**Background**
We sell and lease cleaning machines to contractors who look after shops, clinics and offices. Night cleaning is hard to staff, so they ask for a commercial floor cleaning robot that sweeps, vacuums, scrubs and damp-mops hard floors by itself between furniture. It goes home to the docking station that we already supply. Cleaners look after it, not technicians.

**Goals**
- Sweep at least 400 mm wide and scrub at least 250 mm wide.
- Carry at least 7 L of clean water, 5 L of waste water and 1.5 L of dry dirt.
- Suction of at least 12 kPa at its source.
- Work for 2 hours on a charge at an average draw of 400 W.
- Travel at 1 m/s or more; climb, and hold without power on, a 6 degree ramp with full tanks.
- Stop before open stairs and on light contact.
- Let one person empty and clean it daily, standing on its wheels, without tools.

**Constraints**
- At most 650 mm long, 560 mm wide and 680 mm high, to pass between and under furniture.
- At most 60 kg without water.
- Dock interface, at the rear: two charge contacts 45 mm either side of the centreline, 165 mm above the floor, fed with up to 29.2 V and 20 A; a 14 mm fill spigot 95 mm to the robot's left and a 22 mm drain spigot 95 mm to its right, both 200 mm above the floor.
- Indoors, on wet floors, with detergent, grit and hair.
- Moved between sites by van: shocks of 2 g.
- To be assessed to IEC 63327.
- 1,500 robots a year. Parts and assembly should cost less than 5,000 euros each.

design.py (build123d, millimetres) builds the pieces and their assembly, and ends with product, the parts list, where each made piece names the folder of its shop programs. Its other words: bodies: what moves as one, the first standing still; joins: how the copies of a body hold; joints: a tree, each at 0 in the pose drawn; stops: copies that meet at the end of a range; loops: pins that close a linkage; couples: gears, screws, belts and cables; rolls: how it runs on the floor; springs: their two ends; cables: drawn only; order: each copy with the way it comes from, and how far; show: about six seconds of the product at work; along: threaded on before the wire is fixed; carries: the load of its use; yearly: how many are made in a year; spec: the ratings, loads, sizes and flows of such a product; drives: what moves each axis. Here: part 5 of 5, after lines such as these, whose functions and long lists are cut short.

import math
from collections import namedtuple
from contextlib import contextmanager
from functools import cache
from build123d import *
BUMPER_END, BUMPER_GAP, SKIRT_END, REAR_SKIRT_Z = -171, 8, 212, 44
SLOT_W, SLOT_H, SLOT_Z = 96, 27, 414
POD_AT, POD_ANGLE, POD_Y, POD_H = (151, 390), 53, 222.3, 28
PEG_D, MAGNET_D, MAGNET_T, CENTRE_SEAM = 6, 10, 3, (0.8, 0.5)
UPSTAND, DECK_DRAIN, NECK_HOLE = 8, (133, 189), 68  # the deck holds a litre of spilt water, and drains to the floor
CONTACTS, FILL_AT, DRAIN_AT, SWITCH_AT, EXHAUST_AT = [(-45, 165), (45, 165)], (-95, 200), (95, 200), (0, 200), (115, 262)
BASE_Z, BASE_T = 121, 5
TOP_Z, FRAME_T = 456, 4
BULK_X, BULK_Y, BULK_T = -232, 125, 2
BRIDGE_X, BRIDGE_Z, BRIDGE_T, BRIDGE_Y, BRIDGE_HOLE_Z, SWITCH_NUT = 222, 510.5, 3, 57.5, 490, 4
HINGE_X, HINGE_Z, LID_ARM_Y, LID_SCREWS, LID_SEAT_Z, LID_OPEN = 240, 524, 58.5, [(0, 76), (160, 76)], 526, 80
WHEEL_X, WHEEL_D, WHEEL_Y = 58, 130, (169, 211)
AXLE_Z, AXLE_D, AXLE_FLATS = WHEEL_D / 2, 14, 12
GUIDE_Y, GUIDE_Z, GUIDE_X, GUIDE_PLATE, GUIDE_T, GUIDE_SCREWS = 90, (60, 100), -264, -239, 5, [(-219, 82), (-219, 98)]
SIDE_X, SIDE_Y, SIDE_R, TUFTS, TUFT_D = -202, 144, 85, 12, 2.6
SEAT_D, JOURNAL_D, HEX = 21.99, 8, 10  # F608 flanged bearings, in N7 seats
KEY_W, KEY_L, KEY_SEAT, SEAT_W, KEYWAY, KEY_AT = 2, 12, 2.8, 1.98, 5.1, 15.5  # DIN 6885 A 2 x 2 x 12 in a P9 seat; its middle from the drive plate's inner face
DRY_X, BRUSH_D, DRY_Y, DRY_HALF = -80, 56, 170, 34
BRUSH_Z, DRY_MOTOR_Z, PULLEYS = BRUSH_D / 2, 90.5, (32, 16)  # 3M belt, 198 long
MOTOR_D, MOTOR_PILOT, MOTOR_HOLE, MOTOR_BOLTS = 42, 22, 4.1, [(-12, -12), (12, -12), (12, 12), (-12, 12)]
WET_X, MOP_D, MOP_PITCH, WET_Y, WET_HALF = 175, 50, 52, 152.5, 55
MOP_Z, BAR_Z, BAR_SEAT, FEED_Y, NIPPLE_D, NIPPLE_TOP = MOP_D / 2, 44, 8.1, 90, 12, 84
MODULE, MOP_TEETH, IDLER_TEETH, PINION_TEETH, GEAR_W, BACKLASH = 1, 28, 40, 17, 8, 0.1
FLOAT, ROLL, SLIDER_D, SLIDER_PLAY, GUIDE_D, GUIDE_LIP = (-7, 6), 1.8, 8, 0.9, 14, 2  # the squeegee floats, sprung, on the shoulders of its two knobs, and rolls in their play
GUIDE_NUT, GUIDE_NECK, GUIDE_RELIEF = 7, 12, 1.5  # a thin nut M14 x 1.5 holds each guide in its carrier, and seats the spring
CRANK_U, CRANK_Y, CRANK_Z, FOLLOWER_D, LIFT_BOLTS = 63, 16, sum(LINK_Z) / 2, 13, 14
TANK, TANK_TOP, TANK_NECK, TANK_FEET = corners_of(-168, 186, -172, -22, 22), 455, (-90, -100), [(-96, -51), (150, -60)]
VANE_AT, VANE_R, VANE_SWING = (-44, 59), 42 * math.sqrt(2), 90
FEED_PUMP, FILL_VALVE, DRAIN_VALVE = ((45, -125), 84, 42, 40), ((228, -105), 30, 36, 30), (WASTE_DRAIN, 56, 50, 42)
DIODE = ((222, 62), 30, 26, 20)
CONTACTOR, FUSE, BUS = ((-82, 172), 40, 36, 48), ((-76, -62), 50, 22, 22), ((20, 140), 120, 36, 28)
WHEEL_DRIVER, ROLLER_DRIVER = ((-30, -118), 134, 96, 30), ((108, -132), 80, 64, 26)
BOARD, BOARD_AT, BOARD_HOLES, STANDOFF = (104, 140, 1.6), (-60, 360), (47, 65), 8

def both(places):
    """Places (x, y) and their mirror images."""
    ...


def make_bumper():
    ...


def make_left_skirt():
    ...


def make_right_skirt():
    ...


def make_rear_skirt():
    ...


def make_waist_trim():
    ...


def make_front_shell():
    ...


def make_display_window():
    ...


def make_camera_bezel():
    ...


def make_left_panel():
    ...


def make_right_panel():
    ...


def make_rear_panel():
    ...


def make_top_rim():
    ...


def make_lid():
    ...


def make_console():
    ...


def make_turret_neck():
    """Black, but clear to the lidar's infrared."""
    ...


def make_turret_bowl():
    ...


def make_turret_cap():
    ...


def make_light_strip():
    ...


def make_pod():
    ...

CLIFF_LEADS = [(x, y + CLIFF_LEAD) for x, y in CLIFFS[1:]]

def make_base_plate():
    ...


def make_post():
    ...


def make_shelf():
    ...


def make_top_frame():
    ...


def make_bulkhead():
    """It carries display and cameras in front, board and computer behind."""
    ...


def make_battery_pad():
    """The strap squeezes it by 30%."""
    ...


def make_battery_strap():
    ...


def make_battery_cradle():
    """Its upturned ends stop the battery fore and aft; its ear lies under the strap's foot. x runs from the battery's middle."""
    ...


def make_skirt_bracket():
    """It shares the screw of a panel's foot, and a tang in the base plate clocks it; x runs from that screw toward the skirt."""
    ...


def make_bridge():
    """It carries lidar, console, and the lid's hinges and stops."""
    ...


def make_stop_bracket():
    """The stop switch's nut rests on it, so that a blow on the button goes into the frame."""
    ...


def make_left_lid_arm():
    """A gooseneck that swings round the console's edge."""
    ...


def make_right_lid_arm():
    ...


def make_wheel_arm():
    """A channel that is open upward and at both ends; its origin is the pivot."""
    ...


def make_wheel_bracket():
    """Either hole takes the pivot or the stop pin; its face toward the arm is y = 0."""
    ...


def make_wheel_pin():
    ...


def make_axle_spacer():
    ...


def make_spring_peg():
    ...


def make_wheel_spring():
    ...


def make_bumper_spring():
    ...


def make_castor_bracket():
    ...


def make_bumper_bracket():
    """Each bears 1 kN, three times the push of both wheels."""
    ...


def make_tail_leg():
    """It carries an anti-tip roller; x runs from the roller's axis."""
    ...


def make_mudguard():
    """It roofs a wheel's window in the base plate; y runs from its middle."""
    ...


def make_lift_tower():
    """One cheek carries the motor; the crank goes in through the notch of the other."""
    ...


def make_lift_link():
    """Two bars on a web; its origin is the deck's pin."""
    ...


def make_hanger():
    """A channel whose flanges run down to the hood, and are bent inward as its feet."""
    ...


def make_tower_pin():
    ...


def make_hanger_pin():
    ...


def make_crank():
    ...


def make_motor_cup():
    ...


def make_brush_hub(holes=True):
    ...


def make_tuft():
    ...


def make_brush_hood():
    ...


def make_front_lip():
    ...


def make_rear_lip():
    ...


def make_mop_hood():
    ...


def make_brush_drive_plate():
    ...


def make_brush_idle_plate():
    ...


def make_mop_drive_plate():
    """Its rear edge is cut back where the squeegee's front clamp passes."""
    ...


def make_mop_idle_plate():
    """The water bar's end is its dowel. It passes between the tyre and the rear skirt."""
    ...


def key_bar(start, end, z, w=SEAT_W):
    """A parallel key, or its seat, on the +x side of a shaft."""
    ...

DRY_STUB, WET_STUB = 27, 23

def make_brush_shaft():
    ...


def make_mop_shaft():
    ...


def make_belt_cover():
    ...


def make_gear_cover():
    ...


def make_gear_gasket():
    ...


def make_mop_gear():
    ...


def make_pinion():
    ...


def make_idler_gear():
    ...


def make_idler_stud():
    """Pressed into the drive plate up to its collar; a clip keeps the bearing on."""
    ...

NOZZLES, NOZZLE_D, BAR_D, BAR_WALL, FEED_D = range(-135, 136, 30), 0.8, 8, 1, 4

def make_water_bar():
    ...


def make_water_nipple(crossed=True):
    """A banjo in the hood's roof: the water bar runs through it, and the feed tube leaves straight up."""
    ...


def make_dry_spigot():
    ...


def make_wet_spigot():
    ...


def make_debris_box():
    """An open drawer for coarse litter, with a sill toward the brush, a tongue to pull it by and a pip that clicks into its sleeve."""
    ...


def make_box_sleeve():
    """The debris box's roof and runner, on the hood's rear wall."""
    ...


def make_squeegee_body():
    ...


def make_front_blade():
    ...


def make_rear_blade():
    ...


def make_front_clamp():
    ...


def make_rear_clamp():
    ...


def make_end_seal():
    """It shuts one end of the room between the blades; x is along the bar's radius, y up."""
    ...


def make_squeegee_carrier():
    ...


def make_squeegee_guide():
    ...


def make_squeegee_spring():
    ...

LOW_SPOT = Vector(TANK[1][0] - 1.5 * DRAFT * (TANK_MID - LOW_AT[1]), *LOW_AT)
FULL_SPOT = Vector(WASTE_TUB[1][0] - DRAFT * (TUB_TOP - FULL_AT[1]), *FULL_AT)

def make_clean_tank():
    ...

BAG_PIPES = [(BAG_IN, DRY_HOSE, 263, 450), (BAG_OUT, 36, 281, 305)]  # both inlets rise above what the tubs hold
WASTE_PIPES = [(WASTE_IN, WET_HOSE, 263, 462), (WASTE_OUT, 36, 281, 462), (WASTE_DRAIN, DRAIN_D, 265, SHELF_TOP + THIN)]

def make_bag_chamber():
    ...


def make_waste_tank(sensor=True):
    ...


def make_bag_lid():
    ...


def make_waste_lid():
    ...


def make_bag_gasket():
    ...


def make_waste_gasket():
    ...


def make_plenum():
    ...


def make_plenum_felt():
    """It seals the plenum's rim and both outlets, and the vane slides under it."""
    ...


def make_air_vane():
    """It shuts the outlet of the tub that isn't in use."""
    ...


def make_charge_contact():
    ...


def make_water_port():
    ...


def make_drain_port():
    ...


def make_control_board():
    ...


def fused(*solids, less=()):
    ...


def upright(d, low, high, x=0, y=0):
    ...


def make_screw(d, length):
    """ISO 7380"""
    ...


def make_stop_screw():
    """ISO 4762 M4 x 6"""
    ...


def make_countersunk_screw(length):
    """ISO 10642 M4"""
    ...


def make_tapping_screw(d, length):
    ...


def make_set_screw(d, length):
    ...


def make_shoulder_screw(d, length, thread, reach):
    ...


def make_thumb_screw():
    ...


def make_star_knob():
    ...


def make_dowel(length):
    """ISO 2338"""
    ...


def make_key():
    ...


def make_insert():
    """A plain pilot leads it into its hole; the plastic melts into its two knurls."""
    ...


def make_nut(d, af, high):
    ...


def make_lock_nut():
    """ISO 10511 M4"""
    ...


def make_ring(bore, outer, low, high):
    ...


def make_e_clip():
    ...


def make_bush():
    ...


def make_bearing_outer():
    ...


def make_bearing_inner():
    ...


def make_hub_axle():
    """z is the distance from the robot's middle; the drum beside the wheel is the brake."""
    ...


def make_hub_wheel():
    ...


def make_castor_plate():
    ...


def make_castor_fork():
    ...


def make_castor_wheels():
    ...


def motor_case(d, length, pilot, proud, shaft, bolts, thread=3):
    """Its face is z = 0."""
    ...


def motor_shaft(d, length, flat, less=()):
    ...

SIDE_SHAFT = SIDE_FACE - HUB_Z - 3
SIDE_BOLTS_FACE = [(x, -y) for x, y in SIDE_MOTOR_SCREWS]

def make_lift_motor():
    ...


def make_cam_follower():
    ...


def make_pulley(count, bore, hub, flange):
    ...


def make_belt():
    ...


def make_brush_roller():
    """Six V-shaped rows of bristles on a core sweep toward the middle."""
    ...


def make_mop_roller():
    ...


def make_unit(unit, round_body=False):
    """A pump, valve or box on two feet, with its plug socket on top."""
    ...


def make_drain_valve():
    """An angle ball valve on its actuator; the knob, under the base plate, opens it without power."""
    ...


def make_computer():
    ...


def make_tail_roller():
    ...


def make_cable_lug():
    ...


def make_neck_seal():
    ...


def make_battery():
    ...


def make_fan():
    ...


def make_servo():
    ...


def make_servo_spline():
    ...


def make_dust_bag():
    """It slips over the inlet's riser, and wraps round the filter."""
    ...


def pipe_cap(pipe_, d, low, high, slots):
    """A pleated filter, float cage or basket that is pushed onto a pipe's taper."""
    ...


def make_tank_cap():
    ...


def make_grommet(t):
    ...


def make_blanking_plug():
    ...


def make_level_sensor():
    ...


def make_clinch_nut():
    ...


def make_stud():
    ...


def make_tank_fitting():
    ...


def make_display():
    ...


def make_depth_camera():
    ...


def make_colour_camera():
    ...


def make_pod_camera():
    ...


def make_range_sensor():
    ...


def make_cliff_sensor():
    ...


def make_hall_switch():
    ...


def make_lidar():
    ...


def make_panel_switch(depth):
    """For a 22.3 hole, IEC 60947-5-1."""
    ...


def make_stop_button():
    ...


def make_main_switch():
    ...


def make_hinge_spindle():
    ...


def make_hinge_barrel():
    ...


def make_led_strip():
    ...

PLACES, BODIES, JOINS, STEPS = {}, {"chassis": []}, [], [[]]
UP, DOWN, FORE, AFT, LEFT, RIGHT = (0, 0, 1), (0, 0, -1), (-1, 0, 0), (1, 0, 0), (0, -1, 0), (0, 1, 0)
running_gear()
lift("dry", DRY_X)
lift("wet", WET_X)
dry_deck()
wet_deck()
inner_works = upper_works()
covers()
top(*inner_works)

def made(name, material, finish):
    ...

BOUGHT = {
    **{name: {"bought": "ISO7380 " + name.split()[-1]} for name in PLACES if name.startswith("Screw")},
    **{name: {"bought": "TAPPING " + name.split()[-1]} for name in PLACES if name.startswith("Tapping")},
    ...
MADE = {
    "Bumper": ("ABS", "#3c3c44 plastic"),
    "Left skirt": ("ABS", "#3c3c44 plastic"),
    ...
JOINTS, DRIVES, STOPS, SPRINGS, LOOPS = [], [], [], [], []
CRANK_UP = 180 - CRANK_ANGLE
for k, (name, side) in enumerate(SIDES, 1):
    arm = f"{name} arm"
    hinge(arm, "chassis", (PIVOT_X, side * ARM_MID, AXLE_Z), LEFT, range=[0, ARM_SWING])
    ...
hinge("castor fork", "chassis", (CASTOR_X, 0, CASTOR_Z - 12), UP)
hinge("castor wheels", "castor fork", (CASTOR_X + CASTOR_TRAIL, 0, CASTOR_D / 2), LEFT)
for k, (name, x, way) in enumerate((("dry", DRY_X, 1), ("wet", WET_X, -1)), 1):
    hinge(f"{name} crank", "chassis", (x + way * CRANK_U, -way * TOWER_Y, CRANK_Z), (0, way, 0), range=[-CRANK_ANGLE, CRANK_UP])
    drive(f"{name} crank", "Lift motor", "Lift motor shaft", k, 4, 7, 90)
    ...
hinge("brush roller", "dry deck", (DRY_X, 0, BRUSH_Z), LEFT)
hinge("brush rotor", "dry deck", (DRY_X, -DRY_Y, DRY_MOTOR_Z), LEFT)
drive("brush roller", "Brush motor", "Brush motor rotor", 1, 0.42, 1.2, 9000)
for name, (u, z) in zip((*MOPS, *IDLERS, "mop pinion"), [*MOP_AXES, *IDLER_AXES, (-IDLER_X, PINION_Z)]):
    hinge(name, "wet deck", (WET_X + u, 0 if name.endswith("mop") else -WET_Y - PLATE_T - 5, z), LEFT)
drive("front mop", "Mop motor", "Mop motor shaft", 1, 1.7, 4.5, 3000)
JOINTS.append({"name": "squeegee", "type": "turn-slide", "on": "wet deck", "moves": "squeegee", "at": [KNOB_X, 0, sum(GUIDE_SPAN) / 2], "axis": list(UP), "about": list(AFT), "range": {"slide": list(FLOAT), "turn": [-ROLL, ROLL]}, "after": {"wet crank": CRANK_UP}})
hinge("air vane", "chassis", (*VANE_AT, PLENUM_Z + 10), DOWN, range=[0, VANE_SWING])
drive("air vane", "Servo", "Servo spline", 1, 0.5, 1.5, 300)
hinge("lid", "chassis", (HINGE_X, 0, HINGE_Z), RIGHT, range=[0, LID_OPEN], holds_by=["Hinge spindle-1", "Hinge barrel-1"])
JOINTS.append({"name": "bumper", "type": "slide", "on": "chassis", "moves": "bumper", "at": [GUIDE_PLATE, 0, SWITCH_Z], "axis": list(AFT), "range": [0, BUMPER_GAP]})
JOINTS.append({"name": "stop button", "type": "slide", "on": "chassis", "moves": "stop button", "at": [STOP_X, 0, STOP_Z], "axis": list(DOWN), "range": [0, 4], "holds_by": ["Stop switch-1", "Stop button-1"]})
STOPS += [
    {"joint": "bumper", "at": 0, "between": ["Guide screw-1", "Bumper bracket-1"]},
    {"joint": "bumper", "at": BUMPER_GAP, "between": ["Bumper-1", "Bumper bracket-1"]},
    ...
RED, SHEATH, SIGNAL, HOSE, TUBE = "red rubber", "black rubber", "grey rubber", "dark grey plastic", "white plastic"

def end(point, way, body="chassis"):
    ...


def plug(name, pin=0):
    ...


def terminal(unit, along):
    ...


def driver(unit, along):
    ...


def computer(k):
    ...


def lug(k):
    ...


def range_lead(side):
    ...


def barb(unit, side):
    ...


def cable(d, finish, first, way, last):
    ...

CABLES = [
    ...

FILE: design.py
    cable(10, TUBE, end((*DECK_DRAIN, TOP_Z - 10), DOWN), [], end((*DECK_DRAIN, BASE_Z), UP)),  # the deck's drain
    cable(10, TUBE, end((252, *FILL_AT), FORE), [(236, -95, 196), (225, -95, 185)], barb(FILL_VALVE, 1)),  # fill port to valve
    cable(10, TUBE, barb(FILL_VALVE, -1), [(207, -105, 198), (165, -72, 227)], end((*TANK_FEET[1], 261), DOWN)),  # fill valve to tank
    cable(10, TUBE, end((*TANK_FEET[0], 261), DOWN), [(-92, -54, 242), (-77, -65, 226), (-49, -81, 218), (-14, -98, 215), (4, -107, 209), (21, -114, 190)], barb(FEED_PUMP, 1)),  # tank to feed pump
    cable(10, TUBE, end((WET_X, FEED_Y, NIPPLE_TOP), UP, "wet deck"), [(171, 78, 142), (146, 35, 188), (103, 0, 205), (97, -16, 203), (98, -41, 195), (88, -75, 200), (55, -112, 213), (33, -128, 202)], barb(FEED_PUMP, -1)),  # water bar to feed pump
    cable(8, RED, end((-108, -75, 215.8), AFT), [(-88, -73, 208), (-76, -67, 186)], terminal(FUSE, 0)),  # battery plus to fuse
    cable(8, RED, end((246, 5, 200), FORE), [(182, 70, 203), (157, 92, 199), (135, 107, 195), (84, 135, 181)], terminal(BUS, 50)),  # main switch to block
    cable(8, RED, terminal(BUS, -40), [(-26, 153, 198), (-41, 169, 215), (-60, 178, 213), (-76, 177, 201)], terminal(CONTACTOR, 0)),  # block to contactor
    cable(8, RED, terminal(CONTACTOR, 10), [(-70, 171, 190), (-55, 160, 207), (-39, 147, 204), (-29, 140, 188)], terminal(BUS, -50)),  # contactor to block
    cable(7, SHEATH, terminal(BUS, -30), [(-3, 125, 188)], end((25, 112, 200), FORE)),  # fan
    cable(8, RED, terminal(FUSE, 14), [(-14, -80, 192), (89, -79, 180), (188, -41, 194)], end((246, -5, 200), FORE)),  # fuse to main switch
    cable(9, SHEATH, terminal(BUS, -10), [(4, 124, 202), (-6, 79, 227), (-15, 14, 236), (-11, -28, 233), (-4, -43, 230), (-2, -96, 222), (-14, -112, 232)], driver(WHEEL_DRIVER, 10)),  # wheel driver
    cable(8, SHEATH, terminal(BUS, 0), [(21, 91, 200), (29, 41, 208), (46, -14, 211), (61, -62, 213), (69, -89, 218), (76, -117, 229)], driver(ROLLER_DRIVER, -28)),  # roller driver
    cable(8, SHEATH, end((-108, -95, 215.8), AFT), [(-75, -80, 208), (-59, -52, 193), (-52, -15, 180), (-42, 35, 174), (-34, 57, 179), (-24, 75, 183), (-12, 94, 186), (-1, 115, 184), (1, 135, 170)], terminal(BUS, -20)),  # battery minus to block
    cable(4, RED, lug(1), [(251, 52, 203), (229, 63, 188)], terminal(DIODE, 6)),  # charge plus
    cable(4, RED, terminal(DIODE, -6), [(191, 77, 172), (140, 103, 168), (81, 127, 173)], terminal(BUS, 40)),  # diode to block
    cable(4, SHEATH, lug(0), [(258, -36, 201), (247, -22, 200), (233, -3, 192), (200, 28, 189), (171, 38, 190), (138, 75, 189), (122, 107, 187), (98, 135, 185), (71, 144, 179)], terminal(BUS, 30)),  # charge minus
    cable(7, SHEATH, end((WHEEL_X, -102, AXLE_Z), RIGHT, "left arm"), [(59, -80, 77), (59, -74, 103), (56, -77, 123), (50, -85, 149), (36, -101, 187)], driver(WHEEL_DRIVER, 50)),  # left hub motor
    cable(7, SHEATH, end((WHEEL_X, 102, AXLE_Z), LEFT, "right arm"), [(58, 84, 73), (59, 77, 89), (58, 75, 131), (52, 43, 164), (45, 6, 183), (28, -47, 203), (15, -84, 213), (5, -106, 227)], driver(WHEEL_DRIVER, 30)),  # right hub motor
    cable(6, SHEATH, end((DRY_X, -112, 111.5), UP, "dry deck"), [(-36, -123, 174), (22, -136, 202)], driver(ROLLER_DRIVER, -10)),  # brush motor
    cable(6, SHEATH, end((155, -90, 108), UP, "wet deck"), [(138, -110, 180)], driver(ROLLER_DRIVER, 10)),  # mop motor
    cable(3, SIGNAL, driver(WHEEL_DRIVER, -30), [(46, -120, 237), (101, -118, 238)], driver(ROLLER_DRIVER, 28)),  # CAN, second leg
    cable(4, SIGNAL, end((BULK_X, 4, 330), AFT), [(-215, 6, 341), (-214, 5, 380), (-217, 0, 392), (-220, -6, 425), (-219, 9, 436), (-218, 24, 427), (-218, 28, 405)], computer(3)),  # display
    cable(3, SIGNAL, end((BULK_X, 0, SLOT_Z), AFT), [(-209, 14, 424), (-205, 23, 421)], computer(7)),  # depth camera
    cable(3, SIGNAL, end((BULK_X, 0, 440), AFT), [(-215, 26, 440), (-217, 44, 427)], computer(2)),  # colour camera
    cable(3, SIGNAL, computer(6), [(-202, 45, 421), (-196, 3, 427), (-202, -47, 422)], plug("Computer")),  # serial link
    cable(5, SHEATH, terminal(BUS, 10), [(34, 170, 217), (19, 180, 251), (-20, 180, 257), (-94, 181, 256), (-141, 165, 250), (-174, 153, 256), (-204, 134, 278), (-211, 77, 287), (-207, 5, 293), (-198, -38, 327), (-203, -71, 361), (-206, -100, 397)], plug("Battery")),  # board
    cable(4, SHEATH, terminal(BUS, 20), [(42, 167, 209), (24, 180, 258), (-11, 180, 270), (-67, 181, 265), (-116, 190, 271), (-155, 199, 304), (-182, 166, 344), (-187, 119, 389), (-195, 117, 397), (-215, 116, 426), (-213, 104, 433), (-208, 96, 432)], computer(4)),  # computer
    cable(4, SHEATH, end((80, -51, CRANK_Z), AFT), [(98, -65, 187), (96, -90, 195), (90, -105, 201), (81, -126, 211), (70, -149, 227), (37, -182, 255), (6, -187, 261), (-57, -185, 257), (-97, -178, 254), (-138, -163, 257), (-178, -129, 284), (-187, -108, 310), (-204, -94, 328)], plug("Dry lift")),  # dry lift
    cable(4, SHEATH, end((15, 51, CRANK_Z), FORE), [(-78, 135, 254), (-128, 147, 259), (-177, 138, 274), (-190, 113, 295), (-179, 30, 308), (-201, -25, 329)], plug("Wet lift")),  # wet lift
    cable(4, SHEATH, end((SIDE_X, -SIDE_Y, 117), UP), [(-201, -139, 206), (-191, -135, 272), (-202, -100, 298)], plug("Left brush")),  # left brush
    cable(4, SHEATH, end((SIDE_X, SIDE_Y, 117), UP), [(-201, 142, 193), (-202, 126, 281), (-203, 59, 295), (-195, -10, 289), (-190, -29, 290), (-200, -78, 298)], plug("Right brush")),  # right brush
    cable(4, SHEATH, end((87, -125, 146), AFT), [(103, -129, 157), (86, -145, 195), (64, -160, 226), (30, -179, 257), (-26, -181, 264), (-58, -181, 262), (-97, -182, 257), (-123, -178, 254), (-156, -164, 256), (-194, -130, 282), (-196, -107, 287), (-197, -79, 292), (-210, -67, 299)], plug("Feed pump")),  # feed pump
    cable(4, SHEATH, end((237, -105, 155), UP), [(206, -139, 215), (156, -176, 254), (63, -183, 259), (21, -185, 264), (-56, -189, 268), (-91, -189, 263), (-114, -188, 253), (-144, -170, 244), (-171, -159, 253), (-191, -151, 266), (-212, -130, 281), (-213, -104, 283), (-207, -92, 283), (-197, -68, 291), (-206, -58, 298)], plug("Fill valve")),  # fill valve
    cable(4, SHEATH, end((124, 132, 155), FORE), [(100, 136, 172), (104, 155, 204), (106, 170, 235), (80, 185, 260), (45, 190, 260), (-13, 188, 258), (-86, 190, 259), (-139, 173, 250), (-176, 149, 266), (-197, 114, 286), (-198, 57, 285), (-199, 11, 282), (-197, -37, 291), (-208, -45, 298)], plug("Drain valve")),  # drain valve
    cable(4, SHEATH, terminal(CONTACTOR, -10), [(-157, 168, 248), (-182, 139, 282), (-179, 72, 302), (-186, 3, 300)], plug("Contactor")),  # contactor coil
    cable(4, SHEATH, end((93, 0, 510), AFT), [(158, 0, 504), (220, 1, 492), (232, -1, 460), (212, -9, 441), (155, -22, 452), (95, -23, 459), (13, -22, 459), (-79, -22, 460), (-135, -20, 452), (-177, -31, 430), (-198, -62, 397), (-195, -80, 378), (-206, -103, 353)], plug("Stop button")),  # stop button
    cable(3, SIGNAL, end((210, 0, 524), AFT), [(233, 4, 463), (219, 0, 444), (176, -25, 455), (126, -30, 460), (-26, -30, 460), (-95, -30, 460), (-141, -30, 460), (-171, -8, 446), (-179, 46, 435), (-198, 70, 429), (-215, 85, 421)], computer(0)),  # lidar
    cable(3, SIGNAL, driver(WHEEL_DRIVER, -50), [(-91, -121, 237), (-109, -126, 234), (-123, -129, 239), (-145, -133, 250), (-177, -133, 273), (-191, -125, 296), (-199, -89, 354), (-194, -67, 382), (-196, -42, 412), (-209, -36, 421)], plug("Drivers")),  # CAN
    cable(3, SIGNAL, end((-108, -58, 215.8), AFT), [(-92, -66, 220), (-88, -83, 227), (-95, -101, 234), (-112, -122, 241), (-179, -140, 274), (-189, -120, 313), (-198, -81, 358), (-197, -66, 375), (-197, -46, 394), (-209, -39, 400)], plug("Battery data")),  # battery's CAN
    cable(4, SIGNAL, end((-44, 49, 234), LEFT), [(-65, 15, 241), (-96, -32, 244), (-107, -76, 245), (-112, -124, 258), (-172, -157, 277), (-188, -128, 311), (-178, -67, 369), (-201, -42, 408)], plug("Servo")),  # servo
    cable(3, SIGNAL, end((55, 142, 200), RIGHT), [(50, 178, 240), (7, 184, 267), (-91, 174, 254), (-134, 169, 260), (-184, 154, 286), (-187, 116, 315), (-191, 16, 377), (-202, -26, 410)], plug("Fan")),  # fan speed
    cable(3, SIGNAL, end((POD_AT[0], -POD_Y, POD_AT[1]), RIGHT), [(138, -191, 341), (103, -184, 276), (52, -189, 266), (-18, -190, 264), (-87, -187, 256), (-123, -169, 250), (-155, -149, 268), (-184, -140, 285), (-201, -121, 300), (-211, -72, 337), (-210, -34, 379), (-210, -2, 391), (-211, 27, 399), (-209, 52, 425), (-206, 61, 424)], computer(5)),  # left pod
    cable(3, SIGNAL, end((POD_AT[0], POD_Y, POD_AT[1]), LEFT), [(136, 199, 336), (111, 188, 274), (65, 184, 264), (13, 188, 267), (-61, 186, 265), (-98, 188, 262), (-169, 195, 305), (-185, 155, 341), (-197, 98, 394), (-221, 85, 401), (-226, 95, 435), (-222, 84, 442)], computer(1)),  # right pod
    cable(4, SIGNAL, end((-22, -217.5, 330), RIGHT), [(-37, -197, 330), (-65, -193, 330), (-104, -200, 332), (-140, -201, 332), (-167, -194, 330), (-175, -158, 325), (-178, -132, 321), (-179, -107, 317), (-182, -67, 310), (-188, -48, 304), (-198, -39, 301), (-212, -38, 299)], plug("LED bars")),  # left LED bar
    cable(4, SIGNAL, end((-22, 217.5, 330), LEFT), [(-35, 201, 330), (-80, 197, 331), (-131, 201, 332), (-157, 199, 332), (-168, 191, 330), (-171, 177, 327), (-170, 152, 323), (-174, 109, 315), (-188, 42, 311), (-186, -3, 309), (-194, -24, 302)], plug("LED bars", 1)),  # right LED bar
    cable(2.5, SIGNAL, end((-146, -91.5, 458), RIGHT), [(-164, -69, 456), (-200, -58, 417), (-203, -44, 395), (-207, -34, 360)], plug("Clean full")),  # clean full
    cable(2.5, SIGNAL, end(LOW_SPOT + Vector(6, 0), AFT), [(208, -116, 306), (203, -146, 303), (178, -178, 282), (155, -182, 268), (121, -182, 268), (15, -180, 270), (-66, -183, 267), (-121, -182, 252), (-145, -171, 250), (-176, -158, 265), (-192, -128, 291), (-195, -86, 321), (-196, -46, 358), (-209, -35, 366)], plug("Clean low")),  # clean low
    cable(2.5, SIGNAL, end(FULL_SPOT + Vector(6, 0), AFT), [(206, 142, 438), (210, 148, 423), (206, 155, 405), (197, 164, 379), (183, 178, 316), (148, 181, 269), (95, 185, 255), (45, 186, 254), (-25, 186, 254), (-89, 180, 252), (-108, 172, 251), (-131, 163, 258), (-152, 160, 268), (-180, 148, 287), (-182, 134, 299), (-181, 111, 305), (-181, 49, 316), (-193, 7, 343), (-201, -29, 369), (-211, -34, 375)], plug("Waste full")),  # waste full
    cable(2.5, SIGNAL, range_lead(-1), [(-191, -156, 447), (-187, -139, 439), (-193, -120, 425), (-201, -95, 402), (-200, -62, 368), (-200, -41, 347), (-210, -35, 342)], plug("Range 1")),  # left range sensor
    cable(2.5, SIGNAL, end((-227, -GUIDE_Y, 83), AFT), [(-171, -109, 87), (-132, -139, 120), (-158, -145, 195), (-194, -135, 265), (-199, -126, 280), (-197, -90, 297), (-192, -35, 332), (-206, -22, 340)], plug("Bumper 1")),  # left bumper switch
    cable(2.5, SIGNAL, end((-244, -24, 116), AFT), [(-226, -50, 111), (-202, -77, 106), (-148, -118, 101), (-128, -139, 123), (-158, -141, 195), (-205, -127, 281), (-214, -94, 321), (-211, -73, 349), (-206, -23, 358)], plug("Cliff 1")),  # left front cliff sensor
    cable(2.5, SIGNAL, end((*both(CLIFF_LEADS)[0], BASE_Z), UP), [(-92, -191, 184), (-150, -167, 230), (-195, -134, 278), (-212, -98, 311), (-213, -68, 351), (-205, -59, 360), (-205, -23, 374)], plug("Cliff 3")),  # left side cliff sensor
    cable(2.5, SIGNAL, end((*both(CLIFF_LEADS)[2], BASE_Z), UP), [(189, -193, 196), (152, -185, 262), (72, -190, 263), (-47, -180, 254), (-144, -166, 263), (-179, -156, 278), (-181, -117, 306), (-190, -81, 348), (-198, -35, 388)], plug("Cliff 5")),  # left rear cliff sensor
    cable(2.5, SIGNAL, range_lead(1), [(-187, 60, 423), (-188, 17, 390), (-202, -32, 351)], plug("Range 2")),  # right range sensor
    cable(2.5, SIGNAL, end((-227, GUIDE_Y, 83), AFT), [(-132, 139, 119), (-159, 147, 197), (-197, 123, 288), (-190, 94, 315), (-189, 6, 343)], plug("Bumper 2")),  # right bumper switch
    cable(2.5, SIGNAL, end((-244, 24, 116), AFT), [(-226, 49, 113), (-205, 74, 104), (-131, 135, 116), (-154, 146, 199), (-177, 143, 234), (-190, 139, 268), (-186, 46, 346), (-187, 29, 354), (-201, -17, 366)], plug("Cliff 2")),  # right front cliff sensor
    cable(2.5, SIGNAL, end((*both(CLIFF_LEADS)[1], BASE_Z), UP), [(-84, 188, 182), (-130, 176, 207), (-188, 135, 288)], plug("Cliff 4")),  # right side cliff sensor
    cable(2.5, SIGNAL, end((*both(CLIFF_LEADS)[3], BASE_Z), UP), [(191, 197, 185), (177, 186, 239), (153, 180, 257), (120, 185, 255), (84, 191, 264), (29, 188, 262), (-31, 191, 266), (-88, 180, 269), (-131, 176, 255), (-147, 169, 256), (-182, 151, 289), (-186, 104, 336), (-187, 59, 376), (-194, 24, 399), (-206, -19, 401)], plug("Cliff 6")),  # right rear cliff sensor
]

if __name__ == "__main__":
    assembly = Compound(children=[
        PLACES["Base plate"][0] * make_base_plate(),  # Base plate-1
        *[at * piece for piece in [make_grommet(BASE_T)] for at in PLACES["Grommet"]],  # Grommet
        *[at * piece for piece in [make_post()] for at in PLACES["Post"]],  # Post
        *[at * piece for piece in [make_dowel(12)] for at in PLACES["Dowel 4x12"]],  # Dowel 4x12
        *[at * piece for piece in [make_dowel(20)] for at in PLACES["Dowel 4x20"]],  # Dowel 4x20
        *[at * piece for piece in [make_screw(6, 16)] for at in PLACES["Screw M6x16"]],  # Screw M6x16
        *[at * piece for piece in [make_wheel_bracket()] for at in PLACES["Wheel bracket"]],  # Wheel bracket
        *[at * piece for piece in [make_screw(5, 8)] for at in PLACES["Screw M5x8"]],  # Screw M5x8
        *[at * piece for piece in [make_screw(5, 10)] for at in PLACES["Screw M5x10"]],  # Screw M5x10
        *[at * piece for piece in [make_screw(5, 20)] for at in PLACES["Screw M5x20"]],  # Screw M5x20
        *[at * piece for piece in [make_spring_peg()] for at in PLACES["Spring peg"]],  # Spring peg
        *[at * piece for piece in [make_screw(4, 12)] for at in PLACES["Screw M4x12"]],  # Screw M4x12
        *[at * piece for piece in [make_wheel_spring()] for at in PLACES["Wheel spring"]],  # Wheel spring
        *[at * piece for piece in [make_wheel_arm()] for at in PLACES["Wheel arm"]],  # Wheel arm
        *[at * piece for piece in [make_bush()] for at in PLACES["Bush"]],  # Bush
        *[at * piece for piece in [make_wheel_pin()] for at in PLACES["Wheel pin"]],  # Wheel pin
        *[at * piece for piece in [make_e_clip()] for at in PLACES["E-clip"]],  # E-clip
        *[at * piece for piece in [make_axle_spacer()] for at in PLACES["Axle spacer"]],  # Axle spacer
        *[at * piece for piece in [make_hub_axle()] for at in PLACES["Hub motor axle"]],  # Hub motor axle
        *[at * piece for piece in [make_hub_wheel()] for at in PLACES["Hub motor wheel"]],  # Hub motor wheel
        *[at * piece for piece in [make_nut(14, 21, 7)] for at in PLACES["Axle nut"]],  # Axle nut
        *[at * piece for piece in [make_mudguard()] for at in PLACES["Mudguard"]],  # Mudguard
        *[at * piece for piece in [make_tail_leg()] for at in PLACES["Tail leg"]],  # Tail leg
        *[at * piece for piece in [make_tail_roller()] for at in PLACES["Tail roller"]],  # Tail roller
        PLACES["Castor bracket"][0] * make_castor_bracket(),  # Castor bracket-1
        PLACES["Castor plate"][0] * make_castor_plate(),  # Castor plate-1
        PLACES["Castor fork"][0] * make_castor_fork(),  # Castor fork-1
        PLACES["Castor wheels"][0] * make_castor_wheels(),  # Castor wheels-1
        *[at * piece for piece in [make_motor_cup()] for at in PLACES["Motor cup"]],  # Motor cup
        *[at * piece for piece in [motor_case(37, 59, 12, 4, 6, SIDE_BOLTS_FACE)] for at in PLACES["Side motor"]],  # Side motor
        *[at * piece for piece in [motor_shaft(6, SIDE_SHAFT, 13, [upright(3, SIDE_SHAFT - 9, SIDE_SHAFT)])] for at in PLACES["Side motor shaft"]],  # Side motor shaft
        *[at * piece for piece in [make_screw(3, 8)] for at in PLACES["Screw M3x8"]],  # Screw M3x8
        *[at * piece for piece in [make_screw(4, 8)] for at in PLACES["Screw M4x8"]],  # Screw M4x8
        *[at * piece for piece in [make_cliff_sensor()] for at in PLACES["Cliff sensor"]],  # Cliff sensor
        *[at * piece for piece in [make_screw(3, 6)] for at in PLACES["Screw M3x6"]],  # Screw M3x6
        *[at * piece for piece in [make_lift_tower()] for at in PLACES["Lift tower"]],  # Lift tower
        *[at * piece for piece in [make_clinch_nut()] for at in PLACES["Clinch nut"]],  # Clinch nut
        *[at * piece for piece in [make_lift_motor()] for at in PLACES["Lift motor"]],  # Lift motor
        *[at * piece for piece in [motor_shaft(8, 28, 20)] for at in PLACES["Lift motor shaft"]],  # Lift motor shaft
        *[at * piece for piece in [make_crank()] for at in PLACES["Crank"]],  # Crank
        *[at * piece for piece in [make_set_screw(4, 4)] for at in PLACES["Set screw M4x4"]],  # Set screw M4x4
        *[at * piece for piece in [make_lift_link()] for at in PLACES["Lift link"]],  # Lift link
        *[at * piece for piece in [make_tower_pin()] for at in PLACES["Tower pin"]],  # Tower pin
        *[at * piece for piece in [make_hanger()] for at in PLACES["Hanger"]],  # Hanger
        *[at * piece for piece in [make_hanger_pin()] for at in PLACES["Hanger pin"]],  # Hanger pin
        *[at * piece for piece in [make_cam_follower()] for at in PLACES["Cam follower"]],  # Cam follower
        *[at * piece for piece in [make_screw(4, 10)] for at in PLACES["Screw M4x10"]],  # Screw M4x10
        PLACES["Brush hood"][0] * make_brush_hood(),  # Brush hood-1
        PLACES["Front lip"][0] * make_front_lip(),  # Front lip-1
        PLACES["Rear lip"][0] * make_rear_lip(),  # Rear lip-1
        PLACES["Box sleeve"][0] * make_box_sleeve(),  # Box sleeve-1
        PLACES["Dry spigot"][0] * make_dry_spigot(),  # Dry spigot-1
        PLACES["Brush drive plate"][0] * make_brush_drive_plate(),  # Brush drive plate-1
        *[at * piece for piece in [make_bearing_outer()] for at in PLACES["Bearing outer ring"]],  # Bearing outer ring
        *[at * piece for piece in [make_bearing_inner()] for at in PLACES["Bearing inner ring"]],  # Bearing inner ring
        PLACES["Brush motor"][0] * motor_case(MOTOR_D, 75, MOTOR_PILOT, 2, 5, MOTOR_BOLTS),  # Brush motor-1
        PLACES["Brush motor rotor"][0] * motor_shaft(5, DRY_STUB, 10),  # Brush motor rotor-1
        *[at * piece for piece in [make_screw(3, 12)] for at in PLACES["Screw M3x12"]],  # Screw M3x12
        *[at * piece for piece in [make_countersunk_screw(16)] for at in PLACES["Countersunk screw M4x16"]],  # Countersunk screw M4x16
        PLACES["Brush shaft"][0] * make_brush_shaft(),  # Brush shaft-1
        PLACES["Brush roller"][0] * make_brush_roller(),  # Brush roller-1
        PLACES["Brush idle plate"][0] * make_brush_idle_plate(),  # Brush idle plate-1
        PLACES["Motor pulley"][0] * make_pulley(PULLEYS[1], 5, 13, 0),  # Motor pulley-1
        *[at * piece for piece in [make_set_screw(3, 4)] for at in PLACES["Set screw M3x4"]],  # Set screw M3x4
        PLACES["Belt"][0] * make_belt(),  # Belt-1
        PLACES["Roller pulley"][0] * make_pulley(PULLEYS[0], 8, 18, 12),  # Roller pulley-1
        PLACES["Belt cover"][0] * make_belt_cover(),  # Belt cover-1
        *[at * piece for piece in [make_screw(4, 30)] for at in PLACES["Screw M4x30"]],  # Screw M4x30
        PLACES["Debris box"][0] * make_debris_box(),  # Debris box-1
        *[at * piece for piece in [make_thumb_screw()] for at in PLACES["Thumb screw"]],  # Thumb screw
        PLACES["Mop hood"][0] * make_mop_hood(),  # Mop hood-1
        PLACES["Mop drive plate"][0] * make_mop_drive_plate(),  # Mop drive plate-1
        PLACES["Mop motor"][0] * motor_case(MOTOR_D, 112, MOTOR_PILOT, 2, 8, MOTOR_BOLTS),  # Mop motor-1
        PLACES["Mop motor shaft"][0] * motor_shaft(8, WET_STUB, 0, [key_bar(KEY_SEAT, JOURNAL_D, KEY_AT)]),  # Mop motor shaft-1
        *[at * piece for piece in [make_mop_shaft()] for at in PLACES["Mop shaft"]],  # Mop shaft
        *[at * piece for piece in [make_mop_roller()] for at in PLACES["Mop roller"]],  # Mop roller
        PLACES["Mop idle plate"][0] * make_mop_idle_plate(),  # Mop idle plate-1
        PLACES["Water bar"][0] * make_water_bar(),  # Water bar-1
        *[at * piece for piece in [fused(upright(6.4, -8, 0))] for at in PLACES["Bar plug"]],  # Bar plug
        PLACES["Water nipple"][0] * make_water_nipple(),  # Water nipple-1
        *[at * piece for piece in [make_idler_gear()] for at in PLACES["Idler gear"]],  # Idler gear
        *[at * piece for piece in [make_idler_stud()] for at in PLACES["Idler stud"]],  # Idler stud
        *[at * piece for piece in [make_key()] for at in PLACES["Key"]],  # Key
        *[at * piece for piece in [make_set_screw(3, 3)] for at in PLACES["Set screw M3x3"]],  # Set screw M3x3

        *[at * piece for piece in [make_mop_gear()] for at in PLACES["Mop gear"]],  # Mop gear
        PLACES["Pinion"][0] * make_pinion(),  # Pinion-1
        PLACES["Gear cover"][0] * make_gear_cover(),  # Gear cover-1
        PLACES["Gear gasket"][0] * make_gear_gasket(),  # Gear gasket-1
        PLACES["Screw M4x45"][0] * make_screw(4, 45),  # Screw M4x45-1
        *[at * piece for piece in [make_squeegee_carrier()] for at in PLACES["Squeegee carrier"]],  # Squeegee carrier
        *[at * piece for piece in [make_squeegee_guide()] for at in PLACES["Squeegee guide"]],  # Squeegee guide
        *[at * piece for piece in [make_nut(14, 21, GUIDE_NUT)] for at in PLACES["Guide nut"]],  # Guide nut
        *[at * piece for piece in [make_squeegee_spring()] for at in PLACES["Squeegee spring"]],  # Squeegee spring
        *[at * piece for piece in [make_end_seal()] for at in PLACES["End seal"]],  # End seal
        PLACES["Squeegee body"][0] * make_squeegee_body(),  # Squeegee body-1
        PLACES["Wet spigot"][0] * make_wet_spigot(),  # Wet spigot-1
        PLACES["Front blade"][0] * make_front_blade(),  # Front blade-1
        PLACES["Front clamp"][0] * make_front_clamp(),  # Front clamp-1
        PLACES["Rear blade"][0] * make_rear_blade(),  # Rear blade-1
        PLACES["Rear clamp"][0] * make_rear_clamp(),  # Rear clamp-1
        *[at * piece for piece in [make_star_knob()] for at in PLACES["Star knob"]],  # Star knob
        PLACES["Feed pump"][0] * make_unit(FEED_PUMP, True),  # Feed pump-1
        PLACES["Drain valve"][0] * make_drain_valve(),  # Drain valve-1
        PLACES["Solenoid valve"][0] * make_unit(FILL_VALVE, True),  # Solenoid valve-1
        PLACES["Contactor"][0] * make_unit(CONTACTOR),  # Contactor-1
        PLACES["Fuse"][0] * make_unit(FUSE),  # Fuse-1
        PLACES["Terminal block"][0] * make_unit(BUS),  # Terminal block-1
        PLACES["Charge diode"][0] * make_unit(DIODE),  # Charge diode-1
        *[at * piece for piece in [make_battery_pad()] for at in PLACES["Battery pad"]],  # Battery pad
        *[at * piece for piece in [make_battery_cradle()] for at in PLACES["Battery cradle"]],  # Battery cradle
        PLACES["Battery"][0] * make_battery(),  # Battery-1
        PLACES["Battery strap"][0] * make_battery_strap(),  # Battery strap-1
        *[at * piece for piece in [make_screw(4, 6)] for at in PLACES["Screw M4x6"]],  # Screw M4x6
        PLACES["Shelf"][0] * make_shelf(),  # Shelf-1
        *[at * piece for piece in [make_stud()] for at in PLACES["Stud"]],  # Stud
        PLACES["Bag chamber"][0] * make_bag_chamber(),  # Bag chamber-1
        PLACES["Waste tank"][0] * make_waste_tank(),  # Waste tank-1
        *[at * piece for piece in [make_tapping_screw(3.5, 13)] for at in PLACES["Tapping screw 3.5x13"]],  # Tapping screw 3.5x13
        PLACES["Plenum felt"][0] * make_plenum_felt(),  # Plenum felt-1
        PLACES["Plenum"][0] * make_plenum(),  # Plenum-1
        PLACES["Fan"][0] * make_fan(),  # Fan-1
        PLACES["Servo"][0] * make_servo(),  # Servo-1
        PLACES["Servo spline"][0] * make_servo_spline(),  # Servo spline-1
        *[at * piece for piece in [make_tapping_screw(2.9, 9.5)] for at in PLACES["Tapping screw 2.9x9.5"]],  # Tapping screw 2.9x9.5
        PLACES["Air vane"][0] * make_air_vane(),  # Air vane-1
        PLACES["Wheel driver"][0] * make_unit(WHEEL_DRIVER),  # Wheel driver-1
        PLACES["Roller driver"][0] * make_unit(ROLLER_DRIVER),  # Roller driver-1
        *[at * piece for piece in [make_lock_nut()] for at in PLACES["Nut M4"]],  # Nut M4
        *[at * piece for piece in [make_screw(4, 25)] for at in PLACES["Screw M4x25"]],  # Screw M4x25
        PLACES["Clean tank"][0] * make_clean_tank(),  # Clean tank-1
        *[at * piece for piece in [make_level_sensor()] for at in PLACES["Level sensor"]],  # Level sensor
        *[at * piece for piece in [make_tank_fitting()] for at in PLACES["Tank fitting"]],  # Tank fitting
        PLACES["Bulkhead"][0] * make_bulkhead(),  # Bulkhead-1
        *[at * piece for piece in [make_ring(3, 4.2, 0, STANDOFF)] for at in PLACES["Standoff"]],  # Standoff
        PLACES["Display"][0] * make_display(),  # Display-1
        PLACES["Depth camera"][0] * make_depth_camera(),  # Depth camera-1
        PLACES["Colour camera"][0] * make_colour_camera(),  # Colour camera-1
        PLACES["Control board"][0] * make_control_board(),  # Control board-1
        PLACES["Computer"][0] * make_computer(),  # Computer-1
        PLACES["Top frame"][0] * make_top_frame(),  # Top frame-1
        PLACES["Frame grommet"][0] * make_grommet(FRAME_T),  # Frame grommet-1
        PLACES["Front shell"][0] * make_front_shell(),  # Front shell-1
        PLACES["Display window"][0] * make_display_window(),  # Display window-1
        PLACES["Camera bezel"][0] * make_camera_bezel(),  # Camera bezel-1
        *[at * piece for piece in [make_range_sensor()] for at in PLACES["Range sensor"]],  # Range sensor
        PLACES["Rear panel"][0] * make_rear_panel(),  # Rear panel-1
        *[at * piece for piece in [make_charge_contact()] for at in PLACES["Charge contact"]],  # Charge contact
        *[at * piece for piece in [make_ring(6.4, 12, 0, 1.6)] for at in PLACES["Washer"]],  # Washer
        *[at * piece for piece in [make_nut(6, 10, 5.2)] for at in PLACES["Contact nut"]],  # Contact nut
        *[at * piece for piece in [make_cable_lug()] for at in PLACES["Cable lug"]],  # Cable lug
        *[at * piece for piece in [make_ring(6.4, 12, 0, 0.5)] for at in PLACES["Wave washer"]],  # Wave washer
        PLACES["Water port"][0] * make_water_port(),  # Water port-1
        PLACES["Drain port"][0] * make_drain_port(),  # Drain port-1
        PLACES["Port nut"][0] * make_nut(12, 18, 6),  # Port nut-1
        PLACES["Main switch"][0] * make_main_switch(),  # Main switch-1
        *[at * piece for piece in [make_nut(22, 27, SWITCH_NUT)] for at in PLACES["Switch nut"]],  # Switch nut
        PLACES["Left panel"][0] * make_left_panel(),  # Left panel-1
        *[at * piece for piece in [make_pod_camera()] for at in PLACES["Pod camera"]],  # Pod camera
        *[at * piece for piece in [make_pod()] for at in PLACES["Pod"]],  # Pod
        *[at * piece for piece in [make_tapping_screw(2.9, 13)] for at in PLACES["Tapping screw 2.9x13"]],  # Tapping screw 2.9x13
        *[at * piece for piece in [make_light_strip()] for at in PLACES["Light strip"]],  # Light strip
        *[at * piece for piece in [make_led_strip()] for at in PLACES["LED strip"]],  # LED strip
        PLACES["Right panel"][0] * make_right_panel(),  # Right panel-1
        PLACES["Waist trim"][0] * make_waist_trim(),  # Waist trim-1
        PLACES["Rear skirt"][0] * make_rear_skirt(),  # Rear skirt-1
        PLACES["Left skirt"][0] * make_left_skirt(),  # Left skirt-1
        PLACES["Right skirt"][0] * make_right_skirt(),  # Right skirt-1
        *[at * piece for piece in [make_skirt_bracket()] for at in PLACES["Skirt bracket"]],  # Skirt bracket
        *[at * piece for piece in [fused(upright(MAGNET_D, 0, MAGNET_T))] for at in PLACES["Skirt magnet"]],  # Skirt magnet
        *[at * piece for piece in [fused(upright(MAGNET_D, 0, MAGNET_T))] for at in PLACES["Catch magnet"]],  # Catch magnet
        PLACES["Bumper"][0] * make_bumper(),  # Bumper-1
        *[at * piece for piece in [fused(upright(6, 0, 3))] for at in PLACES["Magnet"]],  # Magnet
        *[at * piece for piece in [make_insert()] for at in PLACES["Insert"]],  # Insert
        *[at * piece for piece in [make_bumper_spring()] for at in PLACES["Bumper spring"]],  # Bumper spring
        *[at * piece for piece in [make_bumper_bracket()] for at in PLACES["Bumper bracket"]],  # Bumper bracket
        *[at * piece for piece in [make_shoulder_screw(8, 30, 6, 11)] for at in PLACES["Guide screw"]],  # Guide screw
        *[at * piece for piece in [make_hall_switch()] for at in PLACES["Hall switch"]],  # Hall switch
        PLACES["Top rim"][0] * make_top_rim(),  # Top rim-1
        *[at * piece for piece in [make_screw(4, 16)] for at in PLACES["Screw M4x16"]],  # Screw M4x16
        *[at * piece for piece in [make_blanking_plug()] for at in PLACES["Blanking plug"]],  # Blanking plug
        PLACES["Neck seal"][0] * make_neck_seal(),  # Neck seal-1
        PLACES["Filter"][0] * pipe_cap(BAG_PIPES[1], 52, 10, 110, 24),  # Filter-1
        PLACES["Dust bag"][0] * make_dust_bag(),  # Dust bag-1
        PLACES["Float guard"][0] * pipe_cap(WASTE_PIPES[1], 54, 40, 10, 12),  # Float guard-1
        PLACES["Strainer"][0] * pipe_cap(WASTE_PIPES[0], 44, 60, 10, 12),  # Strainer-1
        PLACES["Bag lid"][0] * make_bag_lid(),  # Bag lid-1
        PLACES["Bag gasket"][0] * make_bag_gasket(),  # Bag gasket-1
        PLACES["Waste lid"][0] * make_waste_lid(),  # Waste lid-1
        PLACES["Waste gasket"][0] * make_waste_gasket(),  # Waste gasket-1
        PLACES["Tank cap"][0] * make_tank_cap(),  # Tank cap-1
        PLACES["Bridge"][0] * make_bridge(),  # Bridge-1
        PLACES["Bridge grommet"][0] * make_grommet(BRIDGE_T),  # Bridge grommet-1
        PLACES["Stop bracket"][0] * make_stop_bracket(),  # Stop bracket-1
        PLACES["Lidar"][0] * make_lidar(),  # Lidar-1
        PLACES["Lid"][0] * make_lid(),  # Lid-1
        PLACES["Left lid arm"][0] * make_left_lid_arm(),  # Left lid arm-1
        PLACES["Right lid arm"][0] * make_right_lid_arm(),  # Right lid arm-1
        *[at * piece for piece in [make_hinge_spindle()] for at in PLACES["Hinge spindle"]],  # Hinge spindle
        *[at * piece for piece in [make_hinge_barrel()] for at in PLACES["Hinge barrel"]],  # Hinge barrel
        *[at * piece for piece in [make_stop_screw()] for at in PLACES["Stop screw"]],  # Stop screw
        PLACES["Console"][0] * make_console(),  # Console-1
        PLACES["Stop switch"][0] * make_panel_switch(30),  # Stop switch-1
        PLACES["Stop button"][0] * make_stop_button(),  # Stop button-1
        PLACES["Turret neck"][0] * make_turret_neck(),  # Turret neck-1
        PLACES["Turret bowl"][0] * make_turret_bowl(),  # Turret bowl-1
        PLACES["Turret cap"][0] * make_turret_cap(),  # Turret cap-1
        *[at * piece for piece in [make_brush_hub()] for at in PLACES["Brush hub"]],  # Brush hub
        *[at * piece for piece in [make_tuft()] for at in PLACES["Tuft"]],  # Tuft
        *[at * piece for piece in [make_screw(3, 10)] for at in PLACES["Screw M3x10"]],  # Screw M3x10
    ])

product = {
    "name": "Commercial floor cleaning robot",
    "yearly": 1500,
    "pieces": {**{name: made(name, *rest) for name, rest in MADE.items()}, **BOUGHT},
    "bodies": BODIES,
    "joins": JOINS,
    "joints": JOINTS,
    "drives": DRIVES,
    "stops": STOPS,
    "springs": SPRINGS,
    "loops": LOOPS,
    "couples": [
        {"follows": "brush rotor", "drive": "brush roller", "between": ["Motor pulley-1", "Roller pulley-1"], "belt": "Belt-1"},
        {"follows": "front idler", "drive": "front mop", "ratio": -MOP_TEETH / IDLER_TEETH, "between": ["Idler gear-1", "Mop gear-1"]},
        {"follows": "mop pinion", "drive": "front idler", "ratio": -IDLER_TEETH / PINION_TEETH, "between": ["Pinion-1", "Idler gear-1"]},
        {"follows": "rear idler", "drive": "front idler", "ratio": -1, "between": ["Idler gear-2", "Idler gear-1"]},
        {"follows": "rear mop", "drive": "rear idler", "ratio": -IDLER_TEETH / MOP_TEETH, "between": ["Mop gear-2", "Idler gear-2"]},
    ],
    "rolls": {"along": list(FORE), "wheels": [["left wheel", "Hub motor wheel-1"], ["right wheel", "Hub motor wheel-2"], ["castor wheels", "Castor wheels-1"]]},
    "cables": CABLES,
    "order": STEPS[0],
    "carries": [{"on": ["Shelf-1"], "newtons": 140}],  # 8 L of clean and 6 L of waste water
    "show": [
        {"move": {"dry crank": CRANK_UP, "wet crank": CRANK_UP, "squeegee.slide": FLOAT[0]}, "seconds": 0.8},
        {"move": {"dry crank": 0, "wet crank": 0, "squeegee.slide": 0, "air vane": VANE_SWING}, "seconds": 0.8},
        {"move": {"roll": 400, "left brush": 1080, "right brush": 1080, "brush roller": 2160, "front mop": 1440}, "seconds": 2.6, "steady": True},
        {"move": {"bumper": BUMPER_GAP}, "seconds": 0.3},
        {"move": {"bumper": 0, "lid": LID_OPEN - 5}, "seconds": 1},
        {"move": {"lid": 0}, "seconds": 0.8},
    ],
    "spec": {
        "size": [580, 500, 600], "grams": 53800, "volts": 25.6, "watts": 400, "run_hours": 2,
        "flows": [{"of": "water", "bar": 0.5, "in": [WET_X, FEED_Y, NIPPLE_TOP - 2], "out": [WET_X + (BAR_D - BAR_WALL) / 2, NOZZLES[0], BAR_Z], "bore": NOZZLE_D}],  # the water bar
    },
}
